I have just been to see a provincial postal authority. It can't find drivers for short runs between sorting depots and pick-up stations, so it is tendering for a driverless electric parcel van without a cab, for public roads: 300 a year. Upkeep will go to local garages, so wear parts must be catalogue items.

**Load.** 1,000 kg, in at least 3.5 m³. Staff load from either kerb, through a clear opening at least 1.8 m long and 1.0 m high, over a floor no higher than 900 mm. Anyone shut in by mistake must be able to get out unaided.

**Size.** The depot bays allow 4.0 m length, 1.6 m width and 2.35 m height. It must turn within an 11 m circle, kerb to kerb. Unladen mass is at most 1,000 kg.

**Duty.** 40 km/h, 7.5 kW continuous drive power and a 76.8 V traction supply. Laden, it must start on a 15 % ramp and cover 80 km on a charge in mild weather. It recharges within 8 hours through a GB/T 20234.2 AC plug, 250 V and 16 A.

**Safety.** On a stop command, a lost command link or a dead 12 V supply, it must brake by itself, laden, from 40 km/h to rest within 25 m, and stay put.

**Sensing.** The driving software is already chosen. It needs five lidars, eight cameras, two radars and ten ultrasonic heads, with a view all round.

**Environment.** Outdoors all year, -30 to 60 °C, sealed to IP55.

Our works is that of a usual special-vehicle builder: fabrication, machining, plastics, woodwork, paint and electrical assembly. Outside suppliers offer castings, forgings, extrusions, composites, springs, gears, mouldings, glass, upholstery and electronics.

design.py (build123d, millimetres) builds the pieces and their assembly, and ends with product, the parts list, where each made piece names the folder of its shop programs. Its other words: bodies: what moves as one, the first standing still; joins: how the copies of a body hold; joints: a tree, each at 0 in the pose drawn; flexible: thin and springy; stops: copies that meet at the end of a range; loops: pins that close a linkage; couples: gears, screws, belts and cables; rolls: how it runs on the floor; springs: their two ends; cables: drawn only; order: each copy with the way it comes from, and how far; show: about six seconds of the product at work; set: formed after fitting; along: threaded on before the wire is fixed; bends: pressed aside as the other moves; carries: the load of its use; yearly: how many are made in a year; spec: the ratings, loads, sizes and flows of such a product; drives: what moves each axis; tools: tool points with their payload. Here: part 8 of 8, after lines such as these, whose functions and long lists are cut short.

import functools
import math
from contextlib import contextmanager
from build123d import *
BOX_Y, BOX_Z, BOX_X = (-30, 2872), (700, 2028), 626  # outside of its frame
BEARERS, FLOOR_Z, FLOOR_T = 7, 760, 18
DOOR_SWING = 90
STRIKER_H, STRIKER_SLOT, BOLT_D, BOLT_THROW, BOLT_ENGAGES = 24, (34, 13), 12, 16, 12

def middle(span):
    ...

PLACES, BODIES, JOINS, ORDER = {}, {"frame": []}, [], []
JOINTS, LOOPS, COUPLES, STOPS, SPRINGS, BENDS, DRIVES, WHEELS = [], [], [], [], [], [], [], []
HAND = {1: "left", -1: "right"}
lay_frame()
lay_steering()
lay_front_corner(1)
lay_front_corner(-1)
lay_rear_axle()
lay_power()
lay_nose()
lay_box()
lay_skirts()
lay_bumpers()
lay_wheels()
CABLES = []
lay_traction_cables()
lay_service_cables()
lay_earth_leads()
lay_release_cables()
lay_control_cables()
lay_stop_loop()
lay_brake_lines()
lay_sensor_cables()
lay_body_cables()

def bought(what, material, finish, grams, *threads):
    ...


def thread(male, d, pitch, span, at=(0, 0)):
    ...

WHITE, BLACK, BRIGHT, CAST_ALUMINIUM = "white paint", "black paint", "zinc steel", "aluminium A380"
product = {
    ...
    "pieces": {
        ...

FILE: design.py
        "Wall screw": bought("flanged button head screw ISO 7380-2 M6x20, with nylon patch", "bolt steel 23MnB4", BRIGHT, 5.7, thread(True, 6, 1, (0, -20))),
        "Bumper screw": {"bought": "ISO7380 M5x12 with nylon patch", "finish": BRIGHT},
        "Sensor screw": {"bought": "ISO7045 M4x10 with thread lock", "finish": BRIGHT},
        "Radar screw": {"bought": "ISO7045 M4x16 with nylon patch", "finish": BRIGHT},
        "Tapping screw": {"bought": "TAPPING 4.2x13", "finish": BRIGHT},
        "Controller screw": {"bought": "TAPPING 2.9x9.5", "finish": BRIGHT},
        "Case dowel": {"bought": "ISO2338 8x20"},
    },
    "bodies": BODIES,
    "joins": JOINS,
    "joints": JOINTS,
    "stops": STOPS,
    "loops": LOOPS,
    "couples": COUPLES,
    "springs": SPRINGS,
    "bends": BENDS,
    "drives": DRIVES,
    "rolls": {"along": [0, -1, 0], "wheels": [[body, f"Tyre-{k + 1}"] for k, (_, _, body) in enumerate(WHEELS)], "driven_by": "left rear wheel"},  # both rear wheels drive
    "tools": [{"on": "Floor panel-1", "at": [0, middle(BOX_Y), FLOOR_Z + FLOOR_T], "payload_kg": 1000}],
    "carries": [{"on": ["Floor panel-1", "Floor panel-2"], "newtons": 9810}],
    # Traction rail: pack, 76.8 V, 300 A fuse. Orange 35 mm2 pairs run through the distribution box's contactor to the inverter (230 A peak), and three
    #   phases on to the drive motor, whose resolver and winding sensor return on their own lead. The charger takes 230 V 16 A from the inlet and gives 43 A.
    #   Until the cells are at 10 C, the pack's protection board sends 26 A to its heating films and nothing to the cells.
    # Main switch, behind the charge hatch: one pole (25 mm2) lies between the auxiliary battery and its fuse block, the other (4 mm2) between the backup battery
    #   and its fuses. With its key out both rails are dead, steering included, the contactor has dropped, and the parking brakes stay locked.
    # Service rail: the charger's converter and the auxiliary battery, 12 V, 110 A. From the battery's fuses a pair of 16 mm2 feeds the steering motor with its
    #   driver and angle sensor (75 A peak), and twin leads the brake actuator and the stability unit (25 A each), the computer with all its sensors (193 W, so
    #   16 A, on 4 mm2 and a 25 A fuse) and both controllers. A socket behind the charge hatch (40 A) feeds the rail from outside when the battery is flat.
    # Backup rail: the backup battery, 12 V, 25 A, charged through a diode. It feeds the safety relay, and is the stability unit's second supply.
    # Stop loop: the safety relay holds its three outputs closed only while both contacts of the stop button are closed, the contact edge reads 8k2, and the
    #   chassis controller pulses its watchdog. One output feeds the contactor's coil, one the brake actuator's stop input and one the stability unit's.
    #   An open loop, a cut lead, or 100 ms without CAN cuts the drive and makes either brake unit raise 6 MPa by itself; at rest the parking motors close
    #   and lock. With the service rail dead, the stability unit does both from the backup rail. Steering keeps its supply unless the service rail is dead.
    # Earth: three weld studs on the rear tray. The mains' earth has one to itself; inverter, pack, cargo box and 12 V minus share the others.
    # Controllers, in the nose: each has one 20-core trunk from its plug, through a gland, to a junction where supply, ground and bus are spliced into the leads.
    # Chassis controller: CAN leads to computer, steering, brake actuator, stability unit, pack, charger, distribution box and inverter, each with the pair out and
    #   back, so that the bus is one line; a lead to the safety relay for the watchdog's pulses and the loop's state.
    # Stability unit: a braided hose to each caliper, and a lead for its wheel speed sensor and, at the rear, its parking motor (12 A on 2 x 2.5 mm2, which loses 0.4 V).
    # Computer: supply and data for eight cameras, five lidars, two radars and the navigation unit, which has a coax lead to each aerial; it drives its own two fans.
    # Body controller: low-side outputs for lamps (2 A each), horn (3 A) and latches (0.5 A each); CAN picks each lamp's lights; inputs for the door switches;
    #   a LIN master for both chains of ultrasonic sensors.
    # Release: two Bowden cables from each lever on the floor to the latches of the door beside it, and two from the locking handle behind the charge hatch to the left door's.
    "cables": CABLES,
    "order": ORDER,
    "show": [
        {"move": {"left rear wheel": 300, "steering": 170, "left lower wishbone": 0.6, "right lower wishbone": 0.6, "rear axle.lean": -0.2}, "seconds": 1.4},
        {"move": {"left rear wheel": 540, "steering": -170}, "seconds": 1.3},
        {"move": {"left rear wheel": 630, "steering": 0, "left lower wishbone": 0, "right lower wishbone": 0, "rear axle.lean": 0}, "seconds": 0.8},
        {"move": {f"{side} {end} door bolt": -BOLT_THROW for side in HAND.values() for end in ("front", "rear")}, "seconds": 0.6},
        {"move": {"left door": DOOR_SWING, "right door": DOOR_SWING, "charge hatch": 90}, "seconds": 2},
    ],
    "spec": {"size": [1440, 3580, 2100], "grams": 850000, "volts": 76.8, "watts": 7500, "ip": 55, "use": "vehicle, outdoor", "celsius": [-30, 60]},
}
